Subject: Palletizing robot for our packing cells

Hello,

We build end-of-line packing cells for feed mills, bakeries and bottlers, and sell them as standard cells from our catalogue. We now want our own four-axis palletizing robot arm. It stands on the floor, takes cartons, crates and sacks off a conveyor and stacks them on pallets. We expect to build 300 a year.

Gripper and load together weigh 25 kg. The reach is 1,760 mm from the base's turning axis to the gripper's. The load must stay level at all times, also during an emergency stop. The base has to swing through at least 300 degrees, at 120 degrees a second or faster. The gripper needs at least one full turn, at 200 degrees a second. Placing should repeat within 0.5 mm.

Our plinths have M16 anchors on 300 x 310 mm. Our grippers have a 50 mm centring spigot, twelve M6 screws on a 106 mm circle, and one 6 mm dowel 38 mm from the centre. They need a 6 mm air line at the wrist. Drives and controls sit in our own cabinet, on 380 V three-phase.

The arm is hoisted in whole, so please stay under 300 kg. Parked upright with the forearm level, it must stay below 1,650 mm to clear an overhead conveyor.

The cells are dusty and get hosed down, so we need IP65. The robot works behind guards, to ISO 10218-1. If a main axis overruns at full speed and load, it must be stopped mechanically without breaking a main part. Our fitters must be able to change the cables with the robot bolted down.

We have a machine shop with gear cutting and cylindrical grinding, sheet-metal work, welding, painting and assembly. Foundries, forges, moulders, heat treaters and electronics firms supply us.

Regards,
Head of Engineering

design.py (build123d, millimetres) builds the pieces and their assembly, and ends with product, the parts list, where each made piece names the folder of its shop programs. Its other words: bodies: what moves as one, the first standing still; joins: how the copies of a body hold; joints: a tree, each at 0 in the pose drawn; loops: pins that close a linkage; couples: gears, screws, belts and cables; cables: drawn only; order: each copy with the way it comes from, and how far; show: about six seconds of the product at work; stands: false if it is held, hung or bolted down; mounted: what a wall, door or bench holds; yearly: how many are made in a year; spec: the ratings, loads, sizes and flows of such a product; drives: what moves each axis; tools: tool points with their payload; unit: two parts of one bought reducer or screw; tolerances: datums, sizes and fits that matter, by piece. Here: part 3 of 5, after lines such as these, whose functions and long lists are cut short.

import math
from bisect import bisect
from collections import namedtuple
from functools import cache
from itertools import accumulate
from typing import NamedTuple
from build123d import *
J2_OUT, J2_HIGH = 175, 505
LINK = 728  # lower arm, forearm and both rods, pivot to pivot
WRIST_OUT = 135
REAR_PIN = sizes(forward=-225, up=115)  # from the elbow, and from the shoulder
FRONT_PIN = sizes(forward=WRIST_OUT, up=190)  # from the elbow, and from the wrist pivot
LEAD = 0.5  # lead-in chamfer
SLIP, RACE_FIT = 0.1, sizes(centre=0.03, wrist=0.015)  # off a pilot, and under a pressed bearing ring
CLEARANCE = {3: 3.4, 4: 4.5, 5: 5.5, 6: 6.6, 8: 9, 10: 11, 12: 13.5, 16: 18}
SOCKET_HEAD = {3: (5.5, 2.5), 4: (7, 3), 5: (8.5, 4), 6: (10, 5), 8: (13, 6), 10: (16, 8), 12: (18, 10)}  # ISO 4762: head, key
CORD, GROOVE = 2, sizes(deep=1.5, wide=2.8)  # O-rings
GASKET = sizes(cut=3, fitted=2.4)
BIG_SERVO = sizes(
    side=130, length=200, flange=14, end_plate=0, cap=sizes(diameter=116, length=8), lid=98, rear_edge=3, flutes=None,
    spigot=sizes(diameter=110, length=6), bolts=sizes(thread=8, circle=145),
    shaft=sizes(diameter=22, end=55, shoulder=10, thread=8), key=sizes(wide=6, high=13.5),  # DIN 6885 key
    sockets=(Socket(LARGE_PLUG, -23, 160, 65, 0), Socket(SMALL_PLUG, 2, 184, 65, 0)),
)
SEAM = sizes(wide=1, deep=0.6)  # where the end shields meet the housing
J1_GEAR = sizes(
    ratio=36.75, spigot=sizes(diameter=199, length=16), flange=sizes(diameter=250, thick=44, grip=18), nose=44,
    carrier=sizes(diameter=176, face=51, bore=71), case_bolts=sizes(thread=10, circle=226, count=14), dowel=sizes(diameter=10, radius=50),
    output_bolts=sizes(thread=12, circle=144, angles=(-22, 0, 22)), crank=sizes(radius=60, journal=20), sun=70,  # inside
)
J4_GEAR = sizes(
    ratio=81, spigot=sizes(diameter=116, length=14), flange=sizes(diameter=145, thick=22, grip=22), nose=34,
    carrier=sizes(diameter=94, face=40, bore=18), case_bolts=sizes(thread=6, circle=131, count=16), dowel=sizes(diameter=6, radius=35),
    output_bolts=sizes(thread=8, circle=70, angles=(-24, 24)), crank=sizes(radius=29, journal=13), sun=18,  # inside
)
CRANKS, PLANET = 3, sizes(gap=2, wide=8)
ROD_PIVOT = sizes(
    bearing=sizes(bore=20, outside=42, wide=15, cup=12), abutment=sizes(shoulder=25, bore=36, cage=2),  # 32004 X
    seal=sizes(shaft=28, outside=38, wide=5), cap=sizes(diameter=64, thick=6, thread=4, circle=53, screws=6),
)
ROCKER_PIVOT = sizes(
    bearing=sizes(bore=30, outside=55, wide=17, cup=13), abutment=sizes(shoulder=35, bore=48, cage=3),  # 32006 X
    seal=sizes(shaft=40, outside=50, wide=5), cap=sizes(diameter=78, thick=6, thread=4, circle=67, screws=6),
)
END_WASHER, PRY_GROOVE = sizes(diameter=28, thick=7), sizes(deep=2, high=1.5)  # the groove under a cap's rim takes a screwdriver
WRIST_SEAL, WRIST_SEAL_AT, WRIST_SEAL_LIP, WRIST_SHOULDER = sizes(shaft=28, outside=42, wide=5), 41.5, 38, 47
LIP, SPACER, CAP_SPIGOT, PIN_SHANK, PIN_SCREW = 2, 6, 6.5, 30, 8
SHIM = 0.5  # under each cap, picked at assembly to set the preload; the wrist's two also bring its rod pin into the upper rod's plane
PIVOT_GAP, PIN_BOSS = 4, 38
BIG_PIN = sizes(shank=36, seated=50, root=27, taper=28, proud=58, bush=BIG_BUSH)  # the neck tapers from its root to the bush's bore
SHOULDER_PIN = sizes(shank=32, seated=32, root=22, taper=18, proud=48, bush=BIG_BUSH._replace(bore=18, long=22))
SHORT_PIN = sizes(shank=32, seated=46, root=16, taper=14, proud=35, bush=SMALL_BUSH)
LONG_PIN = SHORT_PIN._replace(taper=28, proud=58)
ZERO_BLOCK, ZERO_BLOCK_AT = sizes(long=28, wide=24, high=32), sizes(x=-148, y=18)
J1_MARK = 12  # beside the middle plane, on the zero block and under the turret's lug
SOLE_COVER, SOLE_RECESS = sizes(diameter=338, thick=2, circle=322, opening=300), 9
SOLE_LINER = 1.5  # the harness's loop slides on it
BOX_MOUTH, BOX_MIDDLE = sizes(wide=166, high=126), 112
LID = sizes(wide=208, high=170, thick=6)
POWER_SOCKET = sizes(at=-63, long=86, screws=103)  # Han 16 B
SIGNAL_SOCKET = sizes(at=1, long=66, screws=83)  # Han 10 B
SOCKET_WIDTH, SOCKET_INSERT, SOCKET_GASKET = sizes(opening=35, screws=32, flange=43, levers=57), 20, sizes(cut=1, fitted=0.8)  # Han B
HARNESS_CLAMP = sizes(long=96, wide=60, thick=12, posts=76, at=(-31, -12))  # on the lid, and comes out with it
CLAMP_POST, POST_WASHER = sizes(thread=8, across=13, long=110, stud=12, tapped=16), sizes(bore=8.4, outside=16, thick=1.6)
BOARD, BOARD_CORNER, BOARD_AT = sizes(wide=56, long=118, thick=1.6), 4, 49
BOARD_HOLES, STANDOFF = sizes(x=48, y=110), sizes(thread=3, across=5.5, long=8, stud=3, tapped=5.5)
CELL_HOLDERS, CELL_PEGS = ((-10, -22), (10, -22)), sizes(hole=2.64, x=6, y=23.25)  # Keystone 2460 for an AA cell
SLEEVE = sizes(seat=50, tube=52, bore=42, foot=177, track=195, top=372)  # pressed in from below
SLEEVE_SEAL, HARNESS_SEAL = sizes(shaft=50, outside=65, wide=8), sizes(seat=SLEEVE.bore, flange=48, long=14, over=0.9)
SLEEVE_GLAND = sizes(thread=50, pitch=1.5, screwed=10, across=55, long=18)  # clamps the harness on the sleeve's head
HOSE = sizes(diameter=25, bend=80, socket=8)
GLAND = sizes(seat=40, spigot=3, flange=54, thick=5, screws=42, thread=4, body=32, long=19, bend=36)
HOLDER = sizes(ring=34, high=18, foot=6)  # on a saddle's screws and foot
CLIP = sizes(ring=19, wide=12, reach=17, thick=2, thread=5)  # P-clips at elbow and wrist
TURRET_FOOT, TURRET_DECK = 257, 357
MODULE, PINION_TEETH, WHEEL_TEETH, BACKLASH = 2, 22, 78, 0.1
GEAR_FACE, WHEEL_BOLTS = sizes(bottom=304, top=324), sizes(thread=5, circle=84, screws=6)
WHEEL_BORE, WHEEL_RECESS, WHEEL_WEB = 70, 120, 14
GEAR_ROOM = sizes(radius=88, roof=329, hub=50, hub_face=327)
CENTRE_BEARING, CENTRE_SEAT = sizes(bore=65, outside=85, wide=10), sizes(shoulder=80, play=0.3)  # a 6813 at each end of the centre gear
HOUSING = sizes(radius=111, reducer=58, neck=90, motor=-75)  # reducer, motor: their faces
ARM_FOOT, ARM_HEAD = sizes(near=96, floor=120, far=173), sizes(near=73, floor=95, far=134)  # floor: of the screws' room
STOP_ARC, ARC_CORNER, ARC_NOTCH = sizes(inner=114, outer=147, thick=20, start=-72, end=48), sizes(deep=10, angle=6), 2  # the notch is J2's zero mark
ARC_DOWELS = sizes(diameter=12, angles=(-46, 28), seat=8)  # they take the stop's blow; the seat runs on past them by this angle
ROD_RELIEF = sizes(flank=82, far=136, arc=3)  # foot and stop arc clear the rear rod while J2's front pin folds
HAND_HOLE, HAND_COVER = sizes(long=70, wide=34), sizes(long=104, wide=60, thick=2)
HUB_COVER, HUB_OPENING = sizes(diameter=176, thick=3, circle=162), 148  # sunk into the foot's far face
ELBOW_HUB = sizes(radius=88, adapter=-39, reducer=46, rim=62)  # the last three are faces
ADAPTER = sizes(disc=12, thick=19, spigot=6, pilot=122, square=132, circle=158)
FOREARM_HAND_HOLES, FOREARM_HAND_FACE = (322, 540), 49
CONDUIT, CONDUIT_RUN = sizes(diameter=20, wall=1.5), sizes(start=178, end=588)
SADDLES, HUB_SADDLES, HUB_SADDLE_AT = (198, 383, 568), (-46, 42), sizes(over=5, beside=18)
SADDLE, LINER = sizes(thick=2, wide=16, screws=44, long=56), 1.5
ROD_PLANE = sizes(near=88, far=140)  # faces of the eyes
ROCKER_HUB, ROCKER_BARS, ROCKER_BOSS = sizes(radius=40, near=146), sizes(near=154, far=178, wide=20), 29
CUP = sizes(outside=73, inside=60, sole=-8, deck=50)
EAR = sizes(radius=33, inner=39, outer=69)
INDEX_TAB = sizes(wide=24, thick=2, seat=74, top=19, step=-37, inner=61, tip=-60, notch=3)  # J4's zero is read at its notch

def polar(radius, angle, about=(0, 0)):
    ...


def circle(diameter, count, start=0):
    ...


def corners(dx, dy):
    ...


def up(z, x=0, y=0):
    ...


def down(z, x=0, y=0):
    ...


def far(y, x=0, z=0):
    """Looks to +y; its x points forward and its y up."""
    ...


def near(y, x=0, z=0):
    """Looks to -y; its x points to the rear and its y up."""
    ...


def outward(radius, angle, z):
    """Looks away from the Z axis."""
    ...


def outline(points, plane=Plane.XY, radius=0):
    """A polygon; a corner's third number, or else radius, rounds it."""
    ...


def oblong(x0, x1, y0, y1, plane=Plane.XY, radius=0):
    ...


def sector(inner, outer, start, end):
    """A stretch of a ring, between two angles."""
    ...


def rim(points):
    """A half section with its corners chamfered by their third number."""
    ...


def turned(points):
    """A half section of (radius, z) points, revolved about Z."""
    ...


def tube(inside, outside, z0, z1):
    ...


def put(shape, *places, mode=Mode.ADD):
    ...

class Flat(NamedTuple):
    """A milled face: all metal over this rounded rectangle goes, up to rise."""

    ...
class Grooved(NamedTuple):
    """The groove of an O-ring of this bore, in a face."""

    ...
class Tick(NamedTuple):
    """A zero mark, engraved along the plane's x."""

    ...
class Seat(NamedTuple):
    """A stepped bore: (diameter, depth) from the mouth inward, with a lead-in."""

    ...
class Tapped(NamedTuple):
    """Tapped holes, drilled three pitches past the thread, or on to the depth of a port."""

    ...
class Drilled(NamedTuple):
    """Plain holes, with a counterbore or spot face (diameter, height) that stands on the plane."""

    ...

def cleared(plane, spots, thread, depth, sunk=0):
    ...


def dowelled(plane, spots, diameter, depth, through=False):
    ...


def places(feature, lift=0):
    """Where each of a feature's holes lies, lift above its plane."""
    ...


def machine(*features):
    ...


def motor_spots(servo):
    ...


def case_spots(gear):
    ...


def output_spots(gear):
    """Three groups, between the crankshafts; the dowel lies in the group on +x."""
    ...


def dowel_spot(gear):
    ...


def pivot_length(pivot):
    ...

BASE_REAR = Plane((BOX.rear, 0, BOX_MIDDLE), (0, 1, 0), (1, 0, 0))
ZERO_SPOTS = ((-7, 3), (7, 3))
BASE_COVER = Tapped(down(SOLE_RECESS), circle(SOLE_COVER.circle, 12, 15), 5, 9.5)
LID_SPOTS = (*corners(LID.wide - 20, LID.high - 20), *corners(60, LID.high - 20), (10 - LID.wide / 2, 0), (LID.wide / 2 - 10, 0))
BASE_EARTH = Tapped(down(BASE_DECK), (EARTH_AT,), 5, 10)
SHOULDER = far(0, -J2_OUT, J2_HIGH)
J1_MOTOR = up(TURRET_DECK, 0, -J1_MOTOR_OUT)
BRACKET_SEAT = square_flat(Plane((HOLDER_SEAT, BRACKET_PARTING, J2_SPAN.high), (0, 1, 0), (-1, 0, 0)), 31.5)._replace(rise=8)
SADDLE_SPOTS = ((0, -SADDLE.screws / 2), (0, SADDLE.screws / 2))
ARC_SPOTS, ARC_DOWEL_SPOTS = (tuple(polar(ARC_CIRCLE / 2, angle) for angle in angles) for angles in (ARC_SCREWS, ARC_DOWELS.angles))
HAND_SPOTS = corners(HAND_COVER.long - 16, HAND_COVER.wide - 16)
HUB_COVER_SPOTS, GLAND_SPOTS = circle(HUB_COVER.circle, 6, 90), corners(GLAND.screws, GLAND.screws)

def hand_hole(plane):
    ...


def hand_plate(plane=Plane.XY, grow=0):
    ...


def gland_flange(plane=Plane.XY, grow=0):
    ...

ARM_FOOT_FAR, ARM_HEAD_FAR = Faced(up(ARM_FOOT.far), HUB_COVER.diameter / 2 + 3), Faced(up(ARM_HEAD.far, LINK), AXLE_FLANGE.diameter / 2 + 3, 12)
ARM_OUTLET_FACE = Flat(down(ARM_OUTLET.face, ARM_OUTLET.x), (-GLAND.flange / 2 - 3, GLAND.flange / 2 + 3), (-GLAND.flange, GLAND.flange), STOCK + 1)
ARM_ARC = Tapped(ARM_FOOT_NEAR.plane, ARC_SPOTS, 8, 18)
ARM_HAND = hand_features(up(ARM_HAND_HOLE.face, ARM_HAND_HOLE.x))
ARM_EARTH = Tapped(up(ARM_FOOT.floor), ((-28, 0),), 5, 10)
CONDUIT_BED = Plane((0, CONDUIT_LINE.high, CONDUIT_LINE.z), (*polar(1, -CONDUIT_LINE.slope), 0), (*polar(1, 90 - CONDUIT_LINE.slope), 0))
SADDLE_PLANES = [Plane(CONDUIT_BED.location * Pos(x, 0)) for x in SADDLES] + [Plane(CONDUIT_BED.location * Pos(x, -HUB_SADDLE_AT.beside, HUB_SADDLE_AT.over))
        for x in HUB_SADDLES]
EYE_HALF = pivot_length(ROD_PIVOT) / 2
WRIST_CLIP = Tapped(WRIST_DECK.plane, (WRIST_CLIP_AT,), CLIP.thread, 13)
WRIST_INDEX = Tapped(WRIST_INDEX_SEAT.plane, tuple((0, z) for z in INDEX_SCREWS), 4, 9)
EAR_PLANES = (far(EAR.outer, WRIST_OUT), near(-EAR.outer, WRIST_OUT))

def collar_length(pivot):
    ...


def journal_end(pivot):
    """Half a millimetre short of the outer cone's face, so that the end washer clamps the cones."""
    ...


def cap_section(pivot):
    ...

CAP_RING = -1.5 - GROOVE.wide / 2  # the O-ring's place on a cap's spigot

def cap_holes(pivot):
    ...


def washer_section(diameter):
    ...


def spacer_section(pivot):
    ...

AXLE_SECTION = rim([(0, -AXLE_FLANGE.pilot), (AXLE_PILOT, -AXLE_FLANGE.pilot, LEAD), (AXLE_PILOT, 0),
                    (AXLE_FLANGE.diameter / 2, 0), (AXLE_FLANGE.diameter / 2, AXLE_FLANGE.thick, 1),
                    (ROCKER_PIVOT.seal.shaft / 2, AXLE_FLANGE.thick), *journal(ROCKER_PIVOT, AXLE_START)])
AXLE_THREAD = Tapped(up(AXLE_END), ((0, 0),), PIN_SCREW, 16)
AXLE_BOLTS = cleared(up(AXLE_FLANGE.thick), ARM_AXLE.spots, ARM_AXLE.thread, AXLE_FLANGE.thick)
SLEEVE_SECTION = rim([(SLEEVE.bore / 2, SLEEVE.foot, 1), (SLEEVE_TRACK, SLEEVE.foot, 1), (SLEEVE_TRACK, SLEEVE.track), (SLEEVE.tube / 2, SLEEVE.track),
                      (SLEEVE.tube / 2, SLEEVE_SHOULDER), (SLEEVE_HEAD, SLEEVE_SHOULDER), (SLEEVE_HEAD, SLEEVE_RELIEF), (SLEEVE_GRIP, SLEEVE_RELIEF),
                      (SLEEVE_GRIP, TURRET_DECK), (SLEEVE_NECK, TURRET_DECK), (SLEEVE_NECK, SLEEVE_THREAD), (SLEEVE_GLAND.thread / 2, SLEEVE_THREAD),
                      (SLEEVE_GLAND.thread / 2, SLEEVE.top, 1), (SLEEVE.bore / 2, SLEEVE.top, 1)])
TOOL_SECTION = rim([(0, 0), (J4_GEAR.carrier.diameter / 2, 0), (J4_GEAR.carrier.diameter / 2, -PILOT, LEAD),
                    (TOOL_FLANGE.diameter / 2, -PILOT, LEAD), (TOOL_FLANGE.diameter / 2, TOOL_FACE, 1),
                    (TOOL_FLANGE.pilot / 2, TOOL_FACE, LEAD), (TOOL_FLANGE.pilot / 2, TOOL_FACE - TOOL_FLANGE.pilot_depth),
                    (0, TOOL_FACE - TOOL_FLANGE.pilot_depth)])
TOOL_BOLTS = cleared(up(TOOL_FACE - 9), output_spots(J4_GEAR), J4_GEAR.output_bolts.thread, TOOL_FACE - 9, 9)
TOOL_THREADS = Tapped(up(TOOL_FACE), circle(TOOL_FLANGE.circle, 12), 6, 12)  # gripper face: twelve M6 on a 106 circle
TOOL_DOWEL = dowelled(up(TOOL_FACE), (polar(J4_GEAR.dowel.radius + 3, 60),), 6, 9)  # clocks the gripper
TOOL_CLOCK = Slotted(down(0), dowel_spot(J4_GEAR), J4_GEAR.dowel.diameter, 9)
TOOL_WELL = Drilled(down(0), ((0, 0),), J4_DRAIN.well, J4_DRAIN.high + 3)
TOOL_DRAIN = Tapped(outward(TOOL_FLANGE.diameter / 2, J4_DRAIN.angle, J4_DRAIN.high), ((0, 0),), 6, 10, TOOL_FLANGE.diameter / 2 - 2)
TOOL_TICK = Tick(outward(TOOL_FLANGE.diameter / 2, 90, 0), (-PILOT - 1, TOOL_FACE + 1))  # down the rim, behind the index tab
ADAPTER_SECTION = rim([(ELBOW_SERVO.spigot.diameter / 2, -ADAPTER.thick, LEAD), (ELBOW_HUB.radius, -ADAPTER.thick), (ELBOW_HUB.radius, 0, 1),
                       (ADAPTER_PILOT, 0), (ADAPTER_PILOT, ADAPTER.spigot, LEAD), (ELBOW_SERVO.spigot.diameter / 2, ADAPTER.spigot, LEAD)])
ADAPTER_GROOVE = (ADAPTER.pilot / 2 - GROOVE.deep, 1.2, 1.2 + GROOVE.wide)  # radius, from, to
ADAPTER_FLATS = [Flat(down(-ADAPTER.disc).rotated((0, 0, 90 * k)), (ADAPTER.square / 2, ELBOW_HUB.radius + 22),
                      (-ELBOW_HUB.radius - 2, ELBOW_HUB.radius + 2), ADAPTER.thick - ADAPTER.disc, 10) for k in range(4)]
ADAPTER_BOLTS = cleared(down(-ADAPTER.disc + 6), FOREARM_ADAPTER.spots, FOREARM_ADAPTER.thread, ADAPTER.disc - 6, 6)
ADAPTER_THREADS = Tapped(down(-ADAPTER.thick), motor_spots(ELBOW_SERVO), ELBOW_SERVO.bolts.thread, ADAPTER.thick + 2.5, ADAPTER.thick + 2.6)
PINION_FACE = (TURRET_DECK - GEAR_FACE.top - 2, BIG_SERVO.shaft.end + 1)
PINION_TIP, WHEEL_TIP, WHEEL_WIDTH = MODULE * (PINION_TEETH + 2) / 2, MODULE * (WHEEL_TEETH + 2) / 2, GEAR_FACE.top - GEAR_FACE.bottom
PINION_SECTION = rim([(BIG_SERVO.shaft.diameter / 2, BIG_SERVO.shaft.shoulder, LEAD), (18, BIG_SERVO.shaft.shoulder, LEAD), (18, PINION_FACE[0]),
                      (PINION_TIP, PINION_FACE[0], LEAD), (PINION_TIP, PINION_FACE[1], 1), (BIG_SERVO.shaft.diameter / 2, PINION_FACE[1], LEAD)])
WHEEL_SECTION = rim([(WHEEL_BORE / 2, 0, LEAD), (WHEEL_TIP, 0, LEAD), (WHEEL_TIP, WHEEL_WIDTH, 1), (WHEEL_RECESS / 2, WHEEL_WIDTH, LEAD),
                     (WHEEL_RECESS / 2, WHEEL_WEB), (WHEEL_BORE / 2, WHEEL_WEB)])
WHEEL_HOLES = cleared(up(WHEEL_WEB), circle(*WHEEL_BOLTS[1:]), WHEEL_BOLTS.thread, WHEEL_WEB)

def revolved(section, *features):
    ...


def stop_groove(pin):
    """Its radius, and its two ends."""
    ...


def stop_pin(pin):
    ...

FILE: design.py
def make_stop_pin():
    return stop_pin(BIG_PIN)


def make_shoulder_stop_pin():
    return stop_pin(SHOULDER_PIN)


def make_elbow_stop_pin():
    return stop_pin(SHORT_PIN)


def make_rod_stop_pin():
    return stop_pin(LONG_PIN)


def make_rocker_axle():
    return revolved(AXLE_SECTION, AXLE_THREAD, AXLE_BOLTS)


def spigot_groove(diameter, z):
    return tube(diameter - 2 * GROOVE.deep, diameter + 1, z - GROOVE.wide / 2, z + GROOVE.wide / 2)


def cap(pivot):
    with BuildPart() as part:
        revolve(outline(cap_section(pivot), Plane.XZ), Axis.Z)
        add(spigot_groove(pivot.bearing.outside, CAP_RING), mode=Mode.SUBTRACT)
        machine(cap_holes(pivot))
    return part.part


def make_pivot_cap():
    return cap(ROD_PIVOT)


def make_rocker_cap():
    return cap(ROCKER_PIVOT)


def make_end_washer():
    return revolved(washer_section(END_WASHER.diameter))


def make_bearing_washer():
    return revolved(washer_section(ROD_PIVOT.abutment.shoulder))


def make_rocker_washer():
    return revolved(washer_section(ROCKER_PIVOT.abutment.shoulder))


def make_pivot_spacer():
    return revolved(spacer_section(ROD_PIVOT))


def make_rocker_spacer():
    return revolved(spacer_section(ROCKER_PIVOT))


def make_cable_sleeve():
    return revolved(SLEEVE_SECTION)


def make_tool_flange():
    return revolved(TOOL_SECTION, TOOL_BOLTS, TOOL_THREADS, TOOL_DOWEL, TOOL_CLOCK, TOOL_WELL, TOOL_DRAIN, TOOL_TICK)


def make_motor_adapter():
    with BuildPart() as part:
        revolve(outline(ADAPTER_SECTION, Plane.XZ), Axis.Z)
        add(tube(2 * ADAPTER_GROOVE[0], ADAPTER.pilot + 1, *ADAPTER_GROOVE[1:]), mode=Mode.SUBTRACT)
        machine(*ADAPTER_FLATS, ADAPTER_BOLTS, ADAPTER_THREADS)
    return part.part


def spur_outline(teeth):
    """Involute teeth of 20 degrees, the first on +x."""
    pitch, pressure = MODULE * teeth / 2, math.radians(20)
    base, root, tip = pitch * math.cos(pressure), pitch - 1.25 * MODULE, pitch + MODULE + 0.2
    involute = lambda r: math.tan(a := math.acos(min(base / r, 1))) - a
    half = lambda r: math.degrees((math.pi * MODULE - 2 * BACKLASH) / (4 * pitch) + involute(pitch) - involute(r))
    radii = [root + (tip - root) * k / 6 for k in range(7)]
    with BuildSketch() as sketch:
        with BuildLine():
            for middle in (360 * k / teeth for k in range(teeth)):
                Spline([polar(r, middle - half(r)) for r in radii])
                Line(polar(tip, middle - half(tip)), polar(tip, middle + half(tip)))
                Spline([polar(r, middle + half(r)) for r in radii[::-1]])
                Line(polar(root, middle + half(root)), polar(root, middle + 360 / teeth - half(root)))
        make_face()
    return sketch.sketch


def keyway(servo, z0, z1):
    return Solid.extrude(oblong(0, servo.key.high + 0.3, -servo.key.wide / 2, servo.key.wide / 2, up(z0)), (0, 0, z1 - z0))


def make_j1_pinion():
    with BuildPart() as part:
        revolve(outline(PINION_SECTION, Plane.XZ), Axis.Z)
        extrude(spur_outline(PINION_TEETH), PINION_FACE[1], dir=(0, 0, 1), mode=Mode.INTERSECT)
        add(keyway(BIG_SERVO, 0, PINION_FACE[1]), mode=Mode.SUBTRACT)
    return part.part


def make_centre_wheel():
    with BuildPart() as part:
        revolve(outline(WHEEL_SECTION, Plane.XZ), Axis.Z)
        extrude(spur_outline(WHEEL_TEETH), WHEEL_WIDTH, dir=(0, 0, 1), mode=Mode.INTERSECT)
        machine(WHEEL_HOLES)
    return part.part


def make_conduit():
    with BuildPart() as part:
        with BuildSketch():
            Circle(CONDUIT.diameter / 2)
            holes(CONDUIT.diameter - 2 * CONDUIT.wall, [(0, 0)])
        extrude(amount=CONDUIT_RUN.end - CONDUIT_RUN.start)
    return part.part


ZERO_HOLES = cleared(up(ZERO_BLOCK.high - 5), ZERO_SPOTS, 5, ZERO_BLOCK.high - 5, 5)
ZERO_CORNER, ZERO_TICK = 3, Tick(up(ZERO_BLOCK.high, 0, J1_MARK - ZERO_BLOCK_AT.y), (-ZERO_BLOCK.long / 2 - 2, ZERO_BLOCK.long / 2 + 2))


def make_zero_block():
    long, wide, high = ZERO_BLOCK
    with BuildPart() as part:
        extrude(oblong(-long / 2, long / 2, -wide / 2, wide / 2, radius=ZERO_CORNER), high)
        machine(ZERO_HOLES, ZERO_TICK)
    return part.part


# ---- Sheet pieces ----
def holes(diameter, spots):
    with Locations(*spots):
        Circle(diameter / 2, mode=Mode.SUBTRACT)


def plate(sketch, thick, *features):
    with BuildPart() as part:
        extrude(sketch, thick, dir=(0, 0, 1))
        machine(*features)
    return part.part


def stop_arc_flat():
    inner, outer, _, start, end = STOP_ARC
    with BuildSketch() as sketch:
        add(sector(inner, outer, start, end))
        for angle, inward in ((start, ARC_CORNER.angle), (end, -ARC_CORNER.angle)):
            add(outline([polar(outer - ARC_CORNER.deep, angle), polar(outer, angle + inward), polar(outer + ARC_CORNER.deep, angle)]), mode=Mode.SUBTRACT)
        fillet(sketch.vertices(), 3)
        add(outline([(inner + ARC_NOTCH, 0), (inner - ARC_NOTCH, 2 * ARC_NOTCH), (inner - ARC_NOTCH, -2 * ARC_NOTCH)]), mode=Mode.SUBTRACT)
    return sketch.sketch


ARC_HOLES = cleared(up(STOP_ARC.thick), ARC_SPOTS, ARM_ARC.thread, STOP_ARC.thick)
ARC_DOWEL_HOLES = dowelled(up(STOP_ARC.thick), ARC_DOWEL_SPOTS, ARC_DOWELS.diameter, ARC_DOWELS.diameter + 1)
ARC_RELIEF = Flat(up(STOP_ARC.thick - ROD_RELIEF.arc), (60, 130), (ROD_RELIEF.flank, ROD_RELIEF.flank + 36))
HUB_THREADS = Tapped(up(HUB_COVER.thick), GLAND_SPOTS, GLAND.thread, HUB_COVER.thick + 2)


def socket_spots(socket):
    return tuple((socket.at + x, y) for x, y in corners(SOCKET_WIDTH.screws, socket.screws))


STANDOFF_SPOTS = tuple((BOARD_AT + x, y) for x, y in corners(*BOARD_HOLES))
CLAMP_THREADS = Tapped(up(HARNESS_CLAMP.thick), circle(HARNESS_CLAMP.posts, 2, 90), CLAMP_POST.thread, HARNESS_CLAMP.thick + 3)
POST_SPOTS = tuple((HARNESS_CLAMP.at[0] + x, HARNESS_CLAMP.at[1] + y) for x, y in CLAMP_THREADS.spots)
LID_THREADS = Tapped(up(LID.thick), (*socket_spots(POWER_SOCKET), *socket_spots(SIGNAL_SOCKET)), 4, LID.thick + 2)
LID_STANDOFFS = Tapped(down(0), STANDOFF_SPOTS, STANDOFF.thread, 3.8, 4.6)  # blind, so that no hole passes the lid


def lid_flat():
    with BuildSketch() as sketch:
        RectangleRounded(*LID[:2], 10)
        holes(CLEARANCE[5], LID_SPOTS)
        holes(CLEARANCE[CLAMP_POST.thread], POST_SPOTS)
        for place, long, _ in (POWER_SOCKET, SIGNAL_SOCKET):  # cut-outs of Han 16 B and Han 10 B
            with Locations((place, 0)):
                RectangleRounded(SOCKET_WIDTH.opening, long, 2, mode=Mode.SUBTRACT)
    return sketch.sketch


def lid_gasket_flat():
    with BuildSketch() as sketch:
        RectangleRounded(*LID[:2], 10)
        RectangleRounded(*BOX_MOUTH, 12, mode=Mode.SUBTRACT)
        holes(CLEARANCE[5], LID_SPOTS)
    return sketch.sketch


def hand_flat(gasket=False):
    with BuildSketch() as sketch:
        add(hand_plate())
        if gasket:
            add(hand_hole(Plane.XY), mode=Mode.SUBTRACT)
        holes(CLEARANCE[4], HAND_SPOTS)
    return sketch.sketch


def hub_flat(opening):
    with BuildSketch() as sketch:
        Circle(HUB_COVER.diameter / 2)
        holes(opening, [(0, 0)])
        holes(CLEARANCE[5], HUB_COVER_SPOTS)
    return sketch.sketch


def sole_flat(gasket=False):
    with BuildSketch() as sketch:
        Circle(SOLE_COVER.diameter / 2)
        if gasket:
            holes(SOLE_COVER.opening, [(0, 0)])
        holes(CLEARANCE[5], BASE_COVER.spots)
    return sketch.sketch


def clamp_flat():
    with BuildSketch() as sketch:
        RectangleRounded(HARNESS_CLAMP.wide, HARNESS_CLAMP.long, 12)
        holes(HARNESS_SEAL.seat, [(0, 0)])
    return sketch.sketch


def board_flat():
    with BuildSketch() as sketch:
        RectangleRounded(*BOARD[:2], BOARD_CORNER)
        holes(3.2, corners(*BOARD_HOLES))
        holes(CELL_PEGS.hole, [(x + side * CELL_PEGS.x, y + side * CELL_PEGS.y) for x, y in CELL_HOLDERS for side in (1, -1)])
    return sketch.sketch

def make_stop_arc():
    return plate(stop_arc_flat(), STOP_ARC.thick, ARC_HOLES, ARC_DOWEL_HOLES, ARC_RELIEF)


def make_harness_clamp():
    return plate(clamp_flat(), HARNESS_CLAMP.thick, CLAMP_THREADS)


def make_connector_lid():
    return plate(lid_flat(), LID.thick, LID_THREADS, LID_STANDOFFS)


def make_lid_gasket():
    return plate(lid_gasket_flat(), GASKET.cut)


def make_hand_cover():
    return plate(hand_flat(), HAND_COVER.thick)


def make_hand_gasket():
    return plate(hand_flat(gasket=True), GASKET.cut)


def make_hub_cover():
    return plate(hub_flat(GLAND.seat), HUB_COVER.thick, HUB_THREADS)


def make_hub_gasket():
    return plate(hub_flat(HUB_OPENING), GASKET.cut)


def make_sole_cover():
    return plate(sole_flat(), SOLE_COVER.thick)


def make_sole_liner():
    return plate(sole_flat(), SOLE_LINER)


def make_sole_gasket():
    return plate(sole_flat(gasket=True), GASKET.cut)


def make_battery_board():
    return plate(board_flat(), BOARD.thick)


def make_saddle():
    thick, wide, _, long = SADDLE
    inside = CONDUIT.diameter / 2 + LINER
    outside, knee = inside + thick, inside + 2 * thick
    with BuildPart() as part:
        with BuildSketch(Plane.YZ):
            with BuildLine():
                Polyline((knee, 0), (long / 2, 0), (long / 2, thick), (knee, thick))
                RadiusArc((knee, thick), (outside, 2 * thick), thick)
                Line((outside, 2 * thick), (outside, inside))
                RadiusArc((0, inside + outside), (outside, inside), outside)
                RadiusArc((knee, 0), (inside, 2 * thick), 2 * thick)
                Line((inside, 2 * thick), (inside, inside))
                RadiusArc((0, 2 * inside), (inside, inside), inside)
                Line((0, 2 * inside), (0, inside + outside))
            make_face()
            mirror(about=Plane.YZ)
        extrude(amount=wide / 2, both=True)
        machine(cleared(up(thick), SADDLE_SPOTS, 5, thick))
    return part.part


def index_notch(plane, tip):
    return outline([(0, tip + INDEX_TAB.notch), (-2 * INDEX_TAB.notch, tip - INDEX_TAB.notch), (2 * INDEX_TAB.notch, tip - INDEX_TAB.notch)], plane)


def make_index_tab():
    """In the wrist's frame: it hangs past the reducer's case, and steps in to the tool flange's rim."""
    wide, thick, seat, top, step, inner, tip, _ = INDEX_TAB
    with BuildPart() as part:
        side = [(-seat, top), (-seat, step, thick), (-inner, step, 2 * thick), (-inner, tip), (-inner - thick, tip), (-inner - thick, step - thick, thick),
                (-seat - thick, step - thick, 2 * thick), (-seat - thick, top)]
        extrude(outline(side, Plane.YZ), wide / 2, both=True)
        fillet(part.edges().filter_by(Axis.Y).filter_by(lambda edge: not tip + 1 < edge.center().Z < top - 1), thick)
        extrude(index_notch(near(-inner), tip), thick, mode=Mode.SUBTRACT)
        machine(cleared(WRIST_INDEX.plane.offset(thick), WRIST_INDEX.spots, WRIST_INDEX.thread, thick))
    return part.part


# ---- Servo motors, bought ----
# Stator, rotor, brake and encoder are laid out by the motor's frame
def socket_levels(thread):
    """Where a socket's thread starts and ends."""
    return round(0.2 * thread), round(0.7 * thread)


def servo_levels(servo):
    """Behind the flange: the front shield's end, the stator's two ends, the rear shield's two faces, the brake's end, and the cap's floor."""
    return [-round(servo.length * share) for share in (0.12, 0.2, 0.53, 0.61, 0.7, 0.86)] + [4 - servo.length - servo.cap.length]


def servo_radii(servo):
    """Of the rotor's journals, their bearings, the magnets and the stator."""
    return servo.shaft.diameter / 2 + 1.5, round(0.2 * servo.side), round(0.24 * servo.side), round(0.42 * servo.side)


def socket_planes(servo):
    return [far(socket.high, socket.across, -socket.behind) for socket in servo.sockets]


def make_servo_case(servo):
    half, (spigot, pilot), thread, (cap, cap_length) = servo.side / 2, servo.spigot, servo.bolts.thread, servo.cap
    front, _, _, shield, brake, brake_end, floor = servo_levels(servo)
    journal, bearing, _, stator = servo_radii(servo)
    head, wide = SOCKET_HEAD[thread][0] / 2, (shield - brake) * 0.7
    notch = motor_spots(servo)[0][0] - head - 1.5
    with BuildPart() as part:
        extrude(-oblong(-half, half, -half, half, radius=half / 6), servo.flange)
        with BuildSketch(down(-servo.flange)) as body:
            Rectangle(servo.side, servo.side)
            with Locations(*corners(2 * notch + servo.side, 2 * notch + servo.side)):
                Rectangle(servo.side, servo.side, mode=Mode.SUBTRACT)
            fillet(body.vertices(), half / 11)
        extrude(amount=servo.length - servo.flange)
        if servo.rear_edge:
            fillet(part.edges().group_by(Axis.Z)[0], servo.rear_edge)
        for level in (front, brake_end):
            with BuildSketch(down(level)):
                add(body.sketch_local)
                offset(body.sketch_local, -SEAM.deep, mode=Mode.SUBTRACT)
            extrude(amount=SEAM.wide, mode=Mode.SUBTRACT)
        if servo.flutes:  # along the three sides that have no sockets
            apart, flute, deep = servo.flutes
            groove = Solid.extrude(oblong(half - deep, half + 5, -flute / 2, flute / 2, up(front), deep / 2.5), (0, 0, brake_end - front))
            put(groove, *[Rot(0, 0, -90 * k) * Pos(0, side * apart / 2) for k in range(3) for side in (1, -1)], mode=Mode.SUBTRACT)
        if servo.end_plate:
            extrude(oblong(-half, half, -half, half, up(-servo.length), 5), servo.end_plate)
            machine(Drilled(down(-servo.length), motor_spots(servo), 2 * head + 1, servo.end_plate))
            extrude(oblong(-17, 17, -servo.sockets[1].high, 8 - cap / 2, down(-servo.length), 4), cap_length * 0.55)  # the encoder's terminal box
        add(turned([(0, -servo.length), (cap / 2, -servo.length), (cap / 2, -servo.length - cap_length, 5), (0, -servo.length - cap_length)]))
        if servo.lid:  # the seam of the encoder's lid
            put(tube(servo.lid, servo.lid + 2 * SEAM.wide, 0, SEAM.deep), (0, 0, -servo.length - cap_length), mode=Mode.SUBTRACT)
        add(turned(rim([(0, 0), (spigot / 2, 0), (spigot / 2, pilot, LEAD), (0, pilot)])))
        add(spigot_groove(spigot, pilot / 2), mode=Mode.SUBTRACT)
        for socket, plane in zip(servo.sockets, socket_planes(servo)):
            r, (foot, top) = socket.thread / 2, socket_levels(socket.thread)
            put(turned([(0, -1), (r + 2, -1), (r + 2, foot), (r, foot), (r, top), (0, top)]), plane.location)
        machine(cleared(up(0), motor_spots(servo), thread, servo.flange))
        room = [(0, pilot), (journal + 0.05, pilot), (journal + 0.05, front + wide), (bearing, front + wide), (bearing, front),
                (stator, front), (stator, shield), (bearing, shield), (bearing, shield - wide),
                (journal + 1, shield - wide), (journal + 1, brake), (stator, brake), (stator, brake_end - 2),
                (bearing + 5, brake_end - 2), (bearing + 5, floor), (0, floor)]
        add(turned(room), mode=Mode.SUBTRACT)
    return part.part


def make_servo_stator(servo):
    _, top, bottom, *_ = servo_levels(servo)
    *_, magnets, stator = servo_radii(servo)
    with BuildPart() as part:
        add(tube(2 * magnets + 1.6, 2 * stator, bottom, top))
        machine(Drilled(up(top), circle(magnets + stator, 12), 0.08 * servo.side, top - bottom))
    return part.part


def make_servo_winding(servo):
    front, top, bottom, *_ = servo_levels(servo)
    *_, magnets, stator = servo_radii(servo)
    with BuildPart() as part:
        for z0, z1 in ((top, front - 2), (bottom, bottom + top - front + 2)):
            add(turned([(magnets + 3, z0), (stator - 3, z0), (stator - 3, z1, 4), (magnets + 3, z1, 4)]))
        put(tube(0, 0.08 * servo.side - 0.2, bottom, top), *circle(magnets + stator, 12))
    return part.part


def make_servo_rotor(servo):
    _, top, bottom, _, brake, brake_end, floor = servo_levels(servo)
    journal, _, magnets, stator = servo_radii(servo)
    diameter, end, shoulder, _ = servo.shaft
    with BuildPart() as part:
        add(turned(rim([(0, end), (diameter / 2, end, 1), (diameter / 2, shoulder), (journal, shoulder), (journal, top),
                        (magnets, top), (magnets, bottom), (journal, bottom), (journal, brake - 2),
                        (stator - 8, brake - 2), (stator - 8, brake - 6), (journal, brake - 6), (journal, brake_end),
                        (4, brake_end), (4, floor + 4), (0, floor + 4)])))
        half_key, along = servo.key.wide / 2, Plane((0, 0, 0), (0, 0, 1), (1, 0, 0))
        extrude(oblong(shoulder + 4, end - 4, -half_key, half_key, along, half_key - 0.1), servo.key.high)
        machine(rotor_thread(servo))
    return part.part


def rotor_thread(servo):
    return Tapped(up(servo.shaft.end), ((0, 0),), servo.shaft.thread, 2.75 * servo.shaft.thread)


def ball_race(bore, outside, wide, inner=True, outer=True):
    """A ball bearing from z = 0, its balls drawn as one ring with the outer race."""
    wall, middle = (outside - bore) / 7, (outside + bore) / 4
    ball = min(wall * 1.05, wide * 0.48)
    with BuildPart() as part:
        if inner:
            add(tube(bore, bore + 2 * wall, 0, wide))
        if outer:
            add(tube(outside - 2 * wall, outside, 0, wide))
        with Locations((0, 0, wide / 2)):
            Torus(middle, ball if outer else ball + 0.03, mode=Mode.ADD if outer else Mode.SUBTRACT)
    return part.part


def make_servo_bearing(servo):
    *_, shield, brake, _, _ = servo_levels(servo)
    journal, bearing, *_ = servo_radii(servo)
    return ball_race(2 * journal + 0.06, 2 * bearing, (shield - brake) * 0.7)


def servo_bearings(servo):
    front, _, _, shield, brake, *_ = servo_levels(servo)
    return [Pos(0, 0, front), Pos(0, 0, shield - (shield - brake) * 0.7)]


def make_servo_brake(servo):
    """Spring-applied: the magnet body with its coil's groove, behind the rotor's friction disc."""
    *_, brake, brake_end, _ = servo_levels(servo)
    journal, *_, stator = servo_radii(servo)
    return revolved([(journal + 2, brake - 6.3), (stator, brake - 6.3), (stator, brake_end), (stator - 6, brake_end), (stator - 6, brake_end + 6),
                     (journal + 8, brake_end + 6), (journal + 8, brake_end), (journal + 2, brake_end)])


def make_servo_encoder(servo):
    floor, radius = servo_levels(servo)[-1], servo_radii(servo)[1]
    return revolved(rim([(0, floor), (radius, floor), (radius, floor + 18, 2), (4.1, floor + 18), (4.1, floor + 3), (0, floor + 3)]))


def plug_reach(thread):
    """The height of an angled plug's barrel over the motor, and the barrel's length."""
    return socket_levels(thread)[1] + 2 + thread / 2, 1.9 * thread


def make_plug(thread):
    (high, long), (foot, top), r = plug_reach(thread), socket_levels(thread), thread / 2
    with BuildPart() as part:
        add(turned([(0, top), (r, top), (r, foot), (r + 2, foot), (r + 2, top + 1), (r + 1, top + 1), (r + 1, high + r + 1, 5), (0, high + r + 1)]))
        put(turned([(0, 0), (r - 1, 0), (r - 1, long * 0.6), (r, long * 0.6), (r, long, 2), (0, long)]), far(0, 0, high).location)
    return part.part


# ---- Cycloidal reducers, bought ----
ECCENTRIC, RING_PINS, SEAL_WIDE = 1, 40, 7


def gear_levels(gear):
    """From the hold flange's back: its front, each disc's two faces, and the output flange's back."""
    span = gear.nose + gear.spigot.length - SEAL_WIDE - 1
    return [round(span * share - gear.spigot.length, 1) for share in (0, 0.24, 0.26, 0.47, 0.48, 0.69, 0.71)]


def gear_radii(gear):
    """Of the main bearings' bore and outside, the pins' circle and a pin."""
    outside = gear.spigot.diameter / 2 - 6
    return gear.carrier.diameter / 2 - 6, outside, outside - 3, round(outside / 30, 1)


def crank_spots(gear):
    return circle(2 * gear.crank.radius, CRANKS, 180 / CRANKS)


def case_bolts(gear):
    return cleared(up(gear.flange.grip), case_spots(gear), gear.case_bolts.thread, gear.flange.grip, gear.flange.thick - gear.flange.grip)


def output_threads(gear):
    return Tapped(up(gear.carrier.face), output_spots(gear), gear.output_bolts.thread, 1.8 * gear.output_bolts.thread + 1.5)


def face_ring(gear):
    """The bore of the O-ring round the carrier's middle."""
    return round(gear.carrier.bore) + 6


def make_gear_case(gear):
    back, hold, *_, front = gear_levels(gear)
    _, bore, pins, pin = gear_radii(gear)
    spigot, (flange, thick, _) = gear.spigot.diameter / 2, gear.flange
    nose = [(spigot, thick), (spigot, gear.nose)] if gear.nose > thick else []
    with BuildPart() as part:
        add(turned(rim([(bore, back), (spigot, back, LEAD), (spigot, 0), (flange / 2, 0, LEAD), (flange / 2, thick, 1), *nose,
                        (bore, gear.nose), (bore, front), (pins, front), (pins, hold), (bore, hold)])))
        add(spigot_groove(gear.spigot.diameter, -5), mode=Mode.SUBTRACT)
        put(tube(0, 2 * pin, hold, front), *circle(2 * pins, RING_PINS))
        machine(case_bolts(gear))
    return part.part


def make_gear_carrier(gear, *features):
    back, hold, *_, front = gear_levels(gear)
    (diameter, face, bore), seat, shoulder = gear.carrier, gear_radii(gear)[0], front + hold - back
    with BuildPart() as part:
        add(tube(bore, 2 * seat, back, hold))
        add(turned(rim([(bore / 2, front), (seat, front), (seat, shoulder), (diameter / 2, shoulder), (diameter / 2, face, LEAD), (bore / 2, face)])))
        put(tube(0, gear.crank.journal + 2, hold, front), *circle(2 * gear.crank.radius, CRANKS))
        machine(Grooved(up(face), face_ring(gear)))
        put(tube(0, gear.crank.journal, back, front + 8), *crank_spots(gear), mode=Mode.SUBTRACT)
        machine(output_threads(gear), dowelled(up(face), dowel_spot(gear), gear.dowel.diameter, gear.dowel.diameter + 2), *features)
    return part.part


def make_gear_disc(gear):
    _, _, pins, pin = gear_radii(gear)
    _, _, z0, z1, *_ = gear_levels(gear)
    with BuildPart() as part:
        with BuildSketch():
            Circle(pins - pin - ECCENTRIC - 0.2)
            holes(gear.carrier.bore + 2 * ECCENTRIC + 2, [(0, 0)])
            holes(gear.crank.journal + 6, crank_spots(gear))
            holes(gear.crank.journal + 2 * ECCENTRIC + 3, circle(2 * gear.crank.radius, CRANKS))
        extrude(amount=z1 - z0)
    return part.part


def gear_discs(gear):
    levels = gear_levels(gear)
    return [Pos(ECCENTRIC, 0, levels[2]), Pos(-ECCENTRIC, 0, levels[4])]


def make_gear_crank(gear):
    """A crankshaft with its planet gear and two eccentrics."""
    back, _, a0, a1, b0, b1, front = gear_levels(gear)
    with BuildPart() as part:
        add(tube(0, gear.crank.journal, back - PLANET.gap, front + 8))
        add(tube(0, 2 * gear.crank.radius - gear.sun - 0.8, back - sum(PLANET), back - PLANET.gap))
        put(tube(0, gear.crank.journal + 6, a0, a1), (ECCENTRIC, 0))
        put(tube(0, gear.crank.journal + 6, b0, b1), (-ECCENTRIC, 0))
    return part.part


def make_gear_bearing(gear):
    back, hold, *_ = gear_levels(gear)
    bore, outside, *_ = gear_radii(gear)
    return ball_race(2 * bore + 0.06, 2 * outside, hold - back)


def gear_bearings(gear):
    levels = gear_levels(gear)
    return [Pos(0, 0, levels[0]), Pos(0, 0, levels[-1])]


def make_lip_seal(shaft, outside, wide):
    lip, back = shaft / 2, outside / 2 + 0.1
    return revolved([(lip - 0.4, wide - 2.5), (lip - 0.4, wide - 1), (lip + 1, wide), (lip + 1.8, wide), (lip + 1.8, 2), (back - 1.5, 2),
                     (back - 1.5, wide), (back, wide), (back, 0), (lip + 0.6, 0), (lip + 0.6, wide - 4)])


def make_gear_seal(gear):
    return make_lip_seal(gear.carrier.diameter, 2 * gear_radii(gear)[1], SEAL_WIDE)


def sun_end(gear, apart):
    """Where an input gear ends, from its motor's flange; apart: from there to the reducer's mounting face."""
    return apart - gear.spigot.length - 1


def make_input_gear(gear, servo, apart):
    diameter, end, shoulder, thread = servo.shaft
    hub, tip, hole = diameter / 2 + 6, sun_end(gear, apart), CLEARANCE[thread] / 2
    with BuildPart() as part:
        add(turned(rim([(diameter / 2, shoulder, LEAD), (hub, shoulder), (hub, end + 3), (gear.sun / 2, end + 3), (gear.sun / 2, tip, LEAD),
                        (hole, tip), (hole, end + 0.5), (diameter / 2, end + 0.5)])))
        add(keyway(servo, shoulder, end - 2), mode=Mode.SUBTRACT)
    return part.part


CENTRE_GEAR_THREADS = Tapped(up(GEAR_FACE.bottom), WHEEL_HOLES.spots, WHEEL_BOLTS.thread, 14)
# The centre gear stands on the bearing that is built into the reducer's carrier, under the planets; the turret's bearing guides its top.
CARRIER_BEARING = Seat(down(-J1_GEAR.spigot.length), ((CENTRE_BEARING.outside, CENTRE_BEARING.wide), (CENTRE_SEAT.shoulder, CENTRE_BEARING.wide + 3)))
UPPER_RACE, LOWER_RACE = GEAR_ROOM.hub_face, TURRET_FOOT + J1_GEAR.spigot.length - CENTRE_BEARING.wide


def make_centre_gear():
    """J1's hollow sun gear, with the flange for the centre wheel and a journal at each end."""
    bore, sun, face, wide = SLEEVE.seat / 2 + 2, J1_GEAR.sun / 2, GEAR_FACE.bottom, CENTRE_BEARING.wide
    flange, pilot, seat = WHEEL_BOLTS.circle / 2 + 8, (WHEEL_BORE - SLIP) / 2, (CENTRE_BEARING.bore + RACE_FIT.centre) / 2
    return revolved(rim([(bore, LOWER_RACE), (seat, LOWER_RACE, LEAD), (seat, LOWER_RACE + wide), (sun, LOWER_RACE + wide), (sun, face - 14),
                         (flange, face - 14), (flange, face), (pilot, face), (pilot, UPPER_RACE, LEAD), (seat, UPPER_RACE),
                         (seat, UPPER_RACE + wide, LEAD), (bore, UPPER_RACE + wide)]), CENTRE_GEAR_THREADS)


# ---- Other bought parts ----
def race_radii(pivot):
    """A cup's raceway at its mouth and at its back."""
    mouth = pivot.bearing.outside / 2 - 1.6
    return mouth, mouth - pivot.bearing.cup * math.tan(math.radians(14))


def make_bearing_cup(pivot):
    (_, outside, wide, cup), (mouth, back) = pivot.bearing, race_radii(pivot)
    return revolved(rim([(mouth, wide - cup), (outside / 2, wide - cup), (outside / 2, wide, LEAD), (back, wide)]))


def make_bearing_cone(pivot):
    """The inner ring with its rollers as one band"""
    (bore, _, wide, cup), (mouth, back) = pivot.bearing, race_radii(pivot)
    race = lambda z: mouth + (back - mouth) * (z - wide + cup) / cup - 0.03
    return revolved(rim([(bore / 2, 0, LEAD), (mouth - 3.5, 0), (mouth - 3.5, wide - cup), (race(wide - cup + 1), wide - cup + 1), (race(wide - 2), wide - 2),
                         (bore / 2 + 3.5, wide - 1), (bore / 2 + 3.5, wide), (bore / 2, wide, LEAD)]))


def make_o_ring(bore):
    with BuildPart() as part:
        Torus((bore + CORD) / 2, CORD / 2)
    return part.part


def hexagon(across, plane):
    return outline(circle(across / math.cos(math.pi / 6), 6), plane)


def make_cap_screw(thread, length):
    head, key = SOCKET_HEAD[thread]
    with BuildPart() as part:
        add(turned(rim([(0, -length), (thread / 2, -length, LEAD), (thread / 2, 0), (head / 2, 0), (head / 2, thread, thread / 10), (0, thread)])))
        extrude(hexagon(key, down(thread)), 0.55 * thread, mode=Mode.SUBTRACT)
    return part.part


def make_button_screw(thread, length):
    with BuildPart() as part:
        add(turned([(0, -length), (thread / 2, -length), (thread / 2, 0), (0.95 * thread, 0), (0.95 * thread, 0.1 * thread),
                    (0.78 * thread, 0.36 * thread), (0.4 * thread, 0.55 * thread), (0, 0.55 * thread)]))
        extrude(hexagon(0.6 * thread, down(0.55 * thread)), 0.35 * thread, mode=Mode.SUBTRACT)
    return part.part


def make_sunk_screw(thread, length):
    with BuildPart() as part:
        add(turned([(0, -length), (thread / 2, -length), (thread / 2, -0.62 * thread), (1.12 * thread, 0), (0, 0)]))
        extrude(hexagon(0.62 * thread, down(0)), 0.4 * thread, mode=Mode.SUBTRACT)
    return part.part


def make_set_screw(thread, length):
    with BuildPart() as part:
        add(turned(rim([(0, -length), (thread / 2, -length, LEAD), (thread / 2, 0), (0, 0)])))
        extrude(hexagon(thread / 2, down(0)), 0.58 * thread, mode=Mode.SUBTRACT)
    return part.part


def make_dowel(diameter):
    return revolved(rim([(0, 0), (diameter / 2, 0, diameter / 10), (diameter / 2, 2 * diameter, diameter / 10), (0, 2 * diameter)]))


def make_buffer(bush):
    """Stretched over its pin's tip."""
    bore, outside, long = bush
    return revolved(rim([(bore / 2 - 0.3, 0, LEAD), (outside / 2, 0), (outside / 2, long, 1), (bore / 2 - 0.3, long)]))


def bush_seat(pin):
    return pin.seated + pin.proud - pin.bush.long


def make_grease_nipple():
    with BuildPart() as part:
        add(turned([(0, -6), (3, -6), (3, 1.5), (2.2, 4.5), (2.2, 7), (3.2, 8.5), (2.2, 11), (0, 11)]))
        extrude(hexagon(7, up(1.5)), 3)
    return part.part


def make_air_inlet():
    """A banjo whose port looks to the rear, so that the supply hose lies under all that swings with the turret."""
    port = outward(0, 0, 29).location
    with BuildPart() as part:
        add(turned([(0, -14), (8, -14), (8, 0), (14, 0), (14, 18), (19, 18), (19, 40, 3), (12, 40), (12, 54, 3), (0, 54)]))
        extrude(hexagon(34, up(0)), 10)
        put(tube(0, 16, 0, 28), port)
        add(tube(0, 6, -14, 34), mode=Mode.SUBTRACT)
        put(tube(0, 8, 0, 28), port, mode=Mode.SUBTRACT)
    return part.part


AIR_PORT = (0, -13, 10)


def make_air_outlet():
    with BuildPart() as part:
        add(turned([(0, -6), (3, -6), (3, 0), (5.5, 0), (5.5, 28, 1), (2, 28), (2, AIR_PORT[2] - 2), (0, AIR_PORT[2] - 2)]))
        put(tube(0, 9, 3, -AIR_PORT[1]), near(0, 0, AIR_PORT[2]).location)
        put(tube(0, 3.6, 0, -AIR_PORT[1]), near(0, 0, AIR_PORT[2]).location, mode=Mode.SUBTRACT)
    return part.part


def grip(cables):
    """A hole for each of the cables, which are (x, y, diameter); the rubber is slit to each."""
    for x, y, diameter in cables:
        put(tube(0, diameter, -20, 20), (x, y), mode=Mode.SUBTRACT)


def make_cable_bush(bush, cables):
    seat, flange, long, over = bush
    with BuildPart() as part:
        add(turned([(0, -long), (seat / 2 + over, -long, 1), (seat / 2 + over, 0), (flange / 2, 0), (flange / 2, 3, 1), (0, 3)]))
        grip(cables)
    return part.part


def make_sleeve_gland(cables):
    """Body, cap nut and the insert that the nut squeezes, as one"""
    thread, _, screwed, across, long = SLEEVE_GLAND
    with BuildPart() as part:
        add(turned([(0, 0), (thread / 2, 0), (thread / 2, -screwed), (across / 2 - 0.5, -screwed), (across / 2 - 0.5, long, 3), (0, long)]))
        extrude(hexagon(across, up(2)), 10)
        grip(cables)
    return part.part


def hose_end(cables, long):
    """A gland's or holder's body, from z = 0: the insert that squeezes the cables, and the socket that grips the hose."""
    with BuildPart(mode=Mode.PRIVATE) as part:
        add(tube(0, GLAND.body, 0, long))
        add(tube(0, HOSE.diameter, long - HOSE.socket, long), mode=Mode.SUBTRACT)
        grip(cables)
    return part.part


STRAIGHT_NOSE = Pos(0, 0, GLAND.thick)
ANGLED_NOSE = Pos(0, -GLAND.bend, GLAND.bend + 2) * Rot(90, 0, 0)


def make_gland(cables, angled=False):
    """Its halves, gasket and insert as one"""
    bore = GLAND.body - 6
    with BuildPart() as part:
        extrude(gland_flange(), GLAND.thick)
        add(tube(0, GLAND.seat - 0.4, -GLAND.spigot, 0))
        if angled:
            for diameter, mode in ((GLAND.body, Mode.ADD), (bore, Mode.SUBTRACT)):
                with BuildSketch(up(2)):
                    Circle(diameter / 2)
                revolve(axis=Axis((0, -GLAND.bend, 2), (1, 0, 0)), revolution_arc=90, mode=mode)
        add(tube(0, bore, -GLAND.spigot, 2 if angled else GLAND.thick), mode=Mode.SUBTRACT)
        put(hose_end(cables, GLAND.long), ANGLED_NOSE if angled else STRAIGHT_NOSE)
        machine(cleared(up(GLAND.thick), GLAND_SPOTS, GLAND.thread, GLAND.thick))
    return part.part


HOLDER_RING = Pos(-SADDLE.wide / 2, 0, HOLDER.high) * Rot(0, 90, 0)  # the hose leaves toward +x


def make_hose_holder(cables):
    """Foot, hinged cover and insert as one"""
    half = SADDLE.wide / 2
    with BuildPart() as part:
        extrude(oblong(-half, half, -SADDLE.long / 2, SADDLE.long / 2, radius=3), HOLDER.foot)
        extrude(oblong(-half, half, -HOLDER.ring / 2, HOLDER.ring / 2), HOLDER.high)
        put(tube(0, HOLDER.ring, 0, SADDLE.wide), HOLDER_RING)
        put(tube(0, GLAND.body, 0, SADDLE.wide), HOLDER_RING, mode=Mode.SUBTRACT)
        put(hose_end(cables, SADDLE.wide), HOLDER_RING)
        machine(cleared(up(HOLDER.foot), SADDLE_SPOTS, 5, HOLDER.foot))
    return part.part


CLIP_RING = Pos(0, CLIP.reach, CLIP.ring / 2) * Rot(0, 90, 0)


def make_cable_clip(cables):
    """Band and rubber insert as one"""
    with BuildPart() as part:
        with BuildPart(mode=Mode.PRIVATE) as ring:
            Cylinder(CLIP.ring / 2, CLIP.wide)
            grip(cables)
        put(ring.part, CLIP_RING)
        with BuildSketch():
            Circle(CLIP.wide / 2)
            add(oblong(-CLIP.wide / 2, CLIP.wide / 2, 0, CLIP.reach))
            holes(CLEARANCE[CLIP.thread], [(0, 0)])
        extrude(amount=CLIP.thick)
    return part.part


def spacer_thread(spacer):
    return Tapped(up(spacer.long), ((0, 0),), spacer.thread, spacer.tapped)


def make_hexagon_spacer(spacer):
    with BuildPart() as part:
        extrude(hexagon(spacer.across, Plane.XY), spacer.long)
        add(tube(0, spacer.thread, -spacer.stud, 0))
        machine(spacer_thread(spacer))
    return part.part


def make_conduit_bush(cables):
    seat = CONDUIT.diameter / 2 - 0.6
    with BuildPart() as part:
        add(turned([(0, 0), (seat, 0), (seat, -8), (seat + 2, -8), (seat + 2, 6, 1), (0, 6)]))
        grip(cables)
    return part.part


def make_saddle_liner(cables=((0, 0, CONDUIT.diameter - 0.2),)):
    with BuildPart() as part:
        Cylinder(CONDUIT.diameter / 2 + LINER + 0.2, SADDLE.wide)
        grip(cables)
    return part.part


def socket_flange(socket):
    (_, long, screws), (opening, across, flange, _) = socket, SOCKET_WIDTH
    with BuildSketch() as sketch:
        RectangleRounded(flange, screws + 10, 4)
        RectangleRounded(opening - 0.4, long - 0.4, 2.5, mode=Mode.SUBTRACT)
        holes(CLEARANCE[4], corners(across, screws))
    return sketch.sketch


def make_socket_gasket(socket):
    return plate(socket_flange(socket), SOCKET_GASKET.cut)


def make_panel_socket(socket):
    long, (opening, _, flange, levers) = socket.long, SOCKET_WIDTH
    with BuildPart() as part:
        extrude(socket_flange(socket), 4)
        extrude(oblong(-flange / 2, flange / 2, -long / 2 - 3, long / 2 + 3, up(4), 5), 24)
        extrude(oblong(1 - opening / 2, opening / 2 - 1, -long / 2, long / 2, down(28), 3), 14, mode=Mode.SUBTRACT)
        extrude(oblong(0.2 - opening / 2, opening / 2 - 0.2, 0.2 - long / 2, long / 2 - 0.2, down(4), 2.5), 4 + SOCKET_GASKET.fitted + SOCKET_INSERT)
        with BuildPart(mode=Mode.PRIVATE) as lever:  # a locking lever at each end, swung open and drawn in one with the housing
            extrude(oblong(-levers / 2, levers / 2, long / 2 - 18, long / 2 + 17, up(12), 3), 12)
            extrude(oblong(3 - levers / 2, levers / 2 - 3, long / 2 - 20, long / 2 + 14, up(12)), 12, mode=Mode.SUBTRACT)
            for side in (0, 180):
                put(tube(0, 7, flange / 2 - 1, levers / 2 - 1), Pos(0, long / 2 - 11) * outward(0, side, 18).location)
        put(lever.part, Pos(), Rot(0, 0, 180))
    return part.part


def make_shim(pivot):
    return tube(pivot.abutment.bore, pivot.bearing.outside - 0.2, 0, SHIM)


def make_earth_lug():
    with BuildPart() as part:
        with BuildSketch():
            Circle(5)
            with Locations((8, 0)):
                Rectangle(16, 5)
            holes(5.3, [(0, 0)])
        extrude(amount=1)
    return part.part


# ---- Where the links and units stand ----
FLIP = Rot(180, 0, 0)
ARM = SHOULDER.location * Rot(0, 0, 90)
ELBOW = far(0, -J2_OUT, J2_HIGH + LINK).location
WRIST = Pos(-J2_OUT - LINK - WRIST_OUT, 0, J2_HIGH + LINK)
ROD_MIDDLE = sum(ROD_PLANE) / 2
RODS = [ARM * Pos(REAR_PIN.up, -REAR_PIN.forward, ROD_MIDDLE), ELBOW * Pos(LINK + FRONT_PIN.forward, FRONT_PIN.up, ROD_MIDDLE) * Rot(0, 0, 180)]
# Rod pivots, from the boss that holds the pin toward the cap: bracket, rocker's rear, wrist, rocker's front.
PIVOTS = [rod * plane.location for rod in RODS for plane in (up(-EYE_HALF - PIVOT_GAP), down(EYE_HALF + PIVOT_GAP, LINK))]
AXLE = ARM * Pos(LINK, 0, ARM_HEAD.far)
ROCKER_JOINT = ELBOW * Pos(0, 0, ROCKER_HUB.near - PIVOT_GAP)
WRIST_SIDES = [WRIST * plane.location * Pos(0, 0, -EAR.outer) for plane in EAR_PLANES]
ADAPTER_AT = ELBOW * Pos(0, 0, ELBOW_HUB.adapter)
J1_AT, J2_AT, J3_AT, J4_AT = down(TURRET_FOOT).location, ARM * Pos(0, 0, HOUSING.reducer), ARM * Pos(LINK,
        0, ELBOW_HUB.reducer), WRIST * down(CUP.sole).location
M1, M2 = J1_MOTOR.location * Rot(0, 180, 0), ARM * Pos(0, 0, HOUSING.motor)
M3, M4 = ARM * Pos(LINK, 0, ELBOW_HUB.adapter - ADAPTER.thick) * Rot(0, 0, -90), WRIST * down(CUP.deck).location * Rot(0, 0, -90)
PINION_AT = M1 * Rot(0, 0, 90)
J2_APART, J3_APART, J4_APART = HOUSING.reducer - HOUSING.motor, ELBOW_HUB.reducer - ELBOW_HUB.adapter + ADAPTER.thick, CUP.deck - CUP.sole
TOOL_AT = J4_AT * Pos(0, 0, J4_GEAR.carrier.face)
LID_AT = BASE_REAR.offset(GASKET.fitted).location
BOARD_PLACE = LID_AT * down(-STANDOFF.long, BOARD_AT).location
EARTHS = [places(BASE_EARTH)[0], ARM * places(ARM_EARTH)[0] * Rot(0, 0, 180)]
CLAMP_AT = LID_AT * Pos(*HARNESS_CLAMP.at, -CLAMP_POST.long - HARNESS_CLAMP.thick)
SLEEVE_TOP, CLAMP_BUSH = Pos(0, 0, SLEEVE.top), CLAMP_AT * Pos(0, 0, HARNESS_CLAMP.thick)
SOLE_AT = BASE_COVER.plane.location
HUB_AT = ARM * ARM_FOOT_FAR.plane.location
HUB_GLAND, OUTLET_GLAND = HUB_AT * Pos(0, 0, GASKET.fitted + HUB_COVER.thick), ARM * ARM_OUTLET_FACE.plane.location
HANDS = [ARM * ARM_HAND[0].plane.location, *(ELBOW * up(FOREARM_HAND_FACE, x).location for x in FOREARM_HAND_HOLES)]
SADDLES_AT = [ELBOW * plane.location for plane in SADDLE_PLANES]
HOLDERS_AT = [BRACKET_SEAT.plane.location, SADDLES_AT.pop(len(SADDLES)) * Rot(0, 0, 180)]  # the second on the hub's rear pad
ALONG_CONDUIT = Pos(0, 0, CONDUIT.diameter / 2 + LINER) * Rot(0, 90, 0)
CONDUIT_AT = ELBOW * CONDUIT_BED.location * Pos(CONDUIT_RUN.start, 0) * ALONG_CONDUIT
CONDUIT_ENDS = [CONDUIT_AT * Rot(0, 180, 0), CONDUIT_AT * Pos(0, 0, CONDUIT_RUN.end - CONDUIT_RUN.start)]
LINERS_AT = [place * ALONG_CONDUIT for place in SADDLES_AT]
WRIST_CLIP_ON = WRIST * places(WRIST_CLIP)[0] * Rot(0, 0, -90)


def at(frame, feature, lift=0):
    return [frame * place for place in places(feature, lift)]


def ring_at(frame, spots, z):
    return [frame * Pos(x, y, z) for x, y in spots]


def motor_screws(frame, servo):
    return [place * FLIP for place in ring_at(frame, motor_spots(servo), -servo.flange)]


def bearing_pair(frame, pivot):
    """Face to face: each cone's back lies on the spacer."""
    first = collar_length(pivot) + pivot.bearing.wide
    return [frame * Pos(0, 0, first) * FLIP, frame * Pos(0, 0, first + SPACER)]


def on_pivots(z):
    return [frame * Pos(0, 0, z) for frame in PIVOTS]


def output_dowel(frame, gear):
    return frame * Pos(gear.dowel.radius, 0, gear.carrier.face - gear.dowel.diameter)


def face_seal(frame, gear):
    return frame * Pos(0, 0, gear.carrier.face - GROOVE.deep / 2)


def nose_seal(frame, gear):
    return frame * Pos(0, 0, gear.nose) * FLIP


def in_groove(lock, foot, pin, screw):
    """A set screw whose tip bears in a stop pin's groove."""
    return lock * Pos(0, 0, Plane(lock).to_local_coords(foot.position).Z + stop_groove(pin)[0] + screw.long)


WRIST_BEARINGS = [side * Pos(0, 0, WRIST_SHOULDER) for side in WRIST_SIDES]
SMALL_BEARINGS = [*(place for frame in PIVOTS for place in bearing_pair(frame, ROD_PIVOT)), *WRIST_BEARINGS]
ROD_CAPS_AT, WRIST_CAPS_AT = on_pivots(PIVOT_GAP + 2 * EYE_HALF), [side * Pos(0, 0, EAR.outer) for side in WRIST_SIDES]
ROCKER_CAP_AT = ROCKER_JOINT * Pos(0, 0, PIVOT_GAP + pivot_length(ROCKER_PIVOT))
ROCKER_WASHER_AT = ROCKER_JOINT * Pos(0, 0, journal_end(ROCKER_PIVOT) + 0.5)
END_WASHERS = [*(place * FLIP for place in on_pivots(-PIN_SHANK)), PINION_AT * Pos(0, 0, PINION_FACE[1])]
BEARING_WASHERS = on_pivots(journal_end(ROD_PIVOT) + 0.5)
END_SCREWS = [place * Pos(0, 0, END_WASHER.thick) for place in (*END_WASHERS, *BEARING_WASHERS, ROCKER_WASHER_AT)]
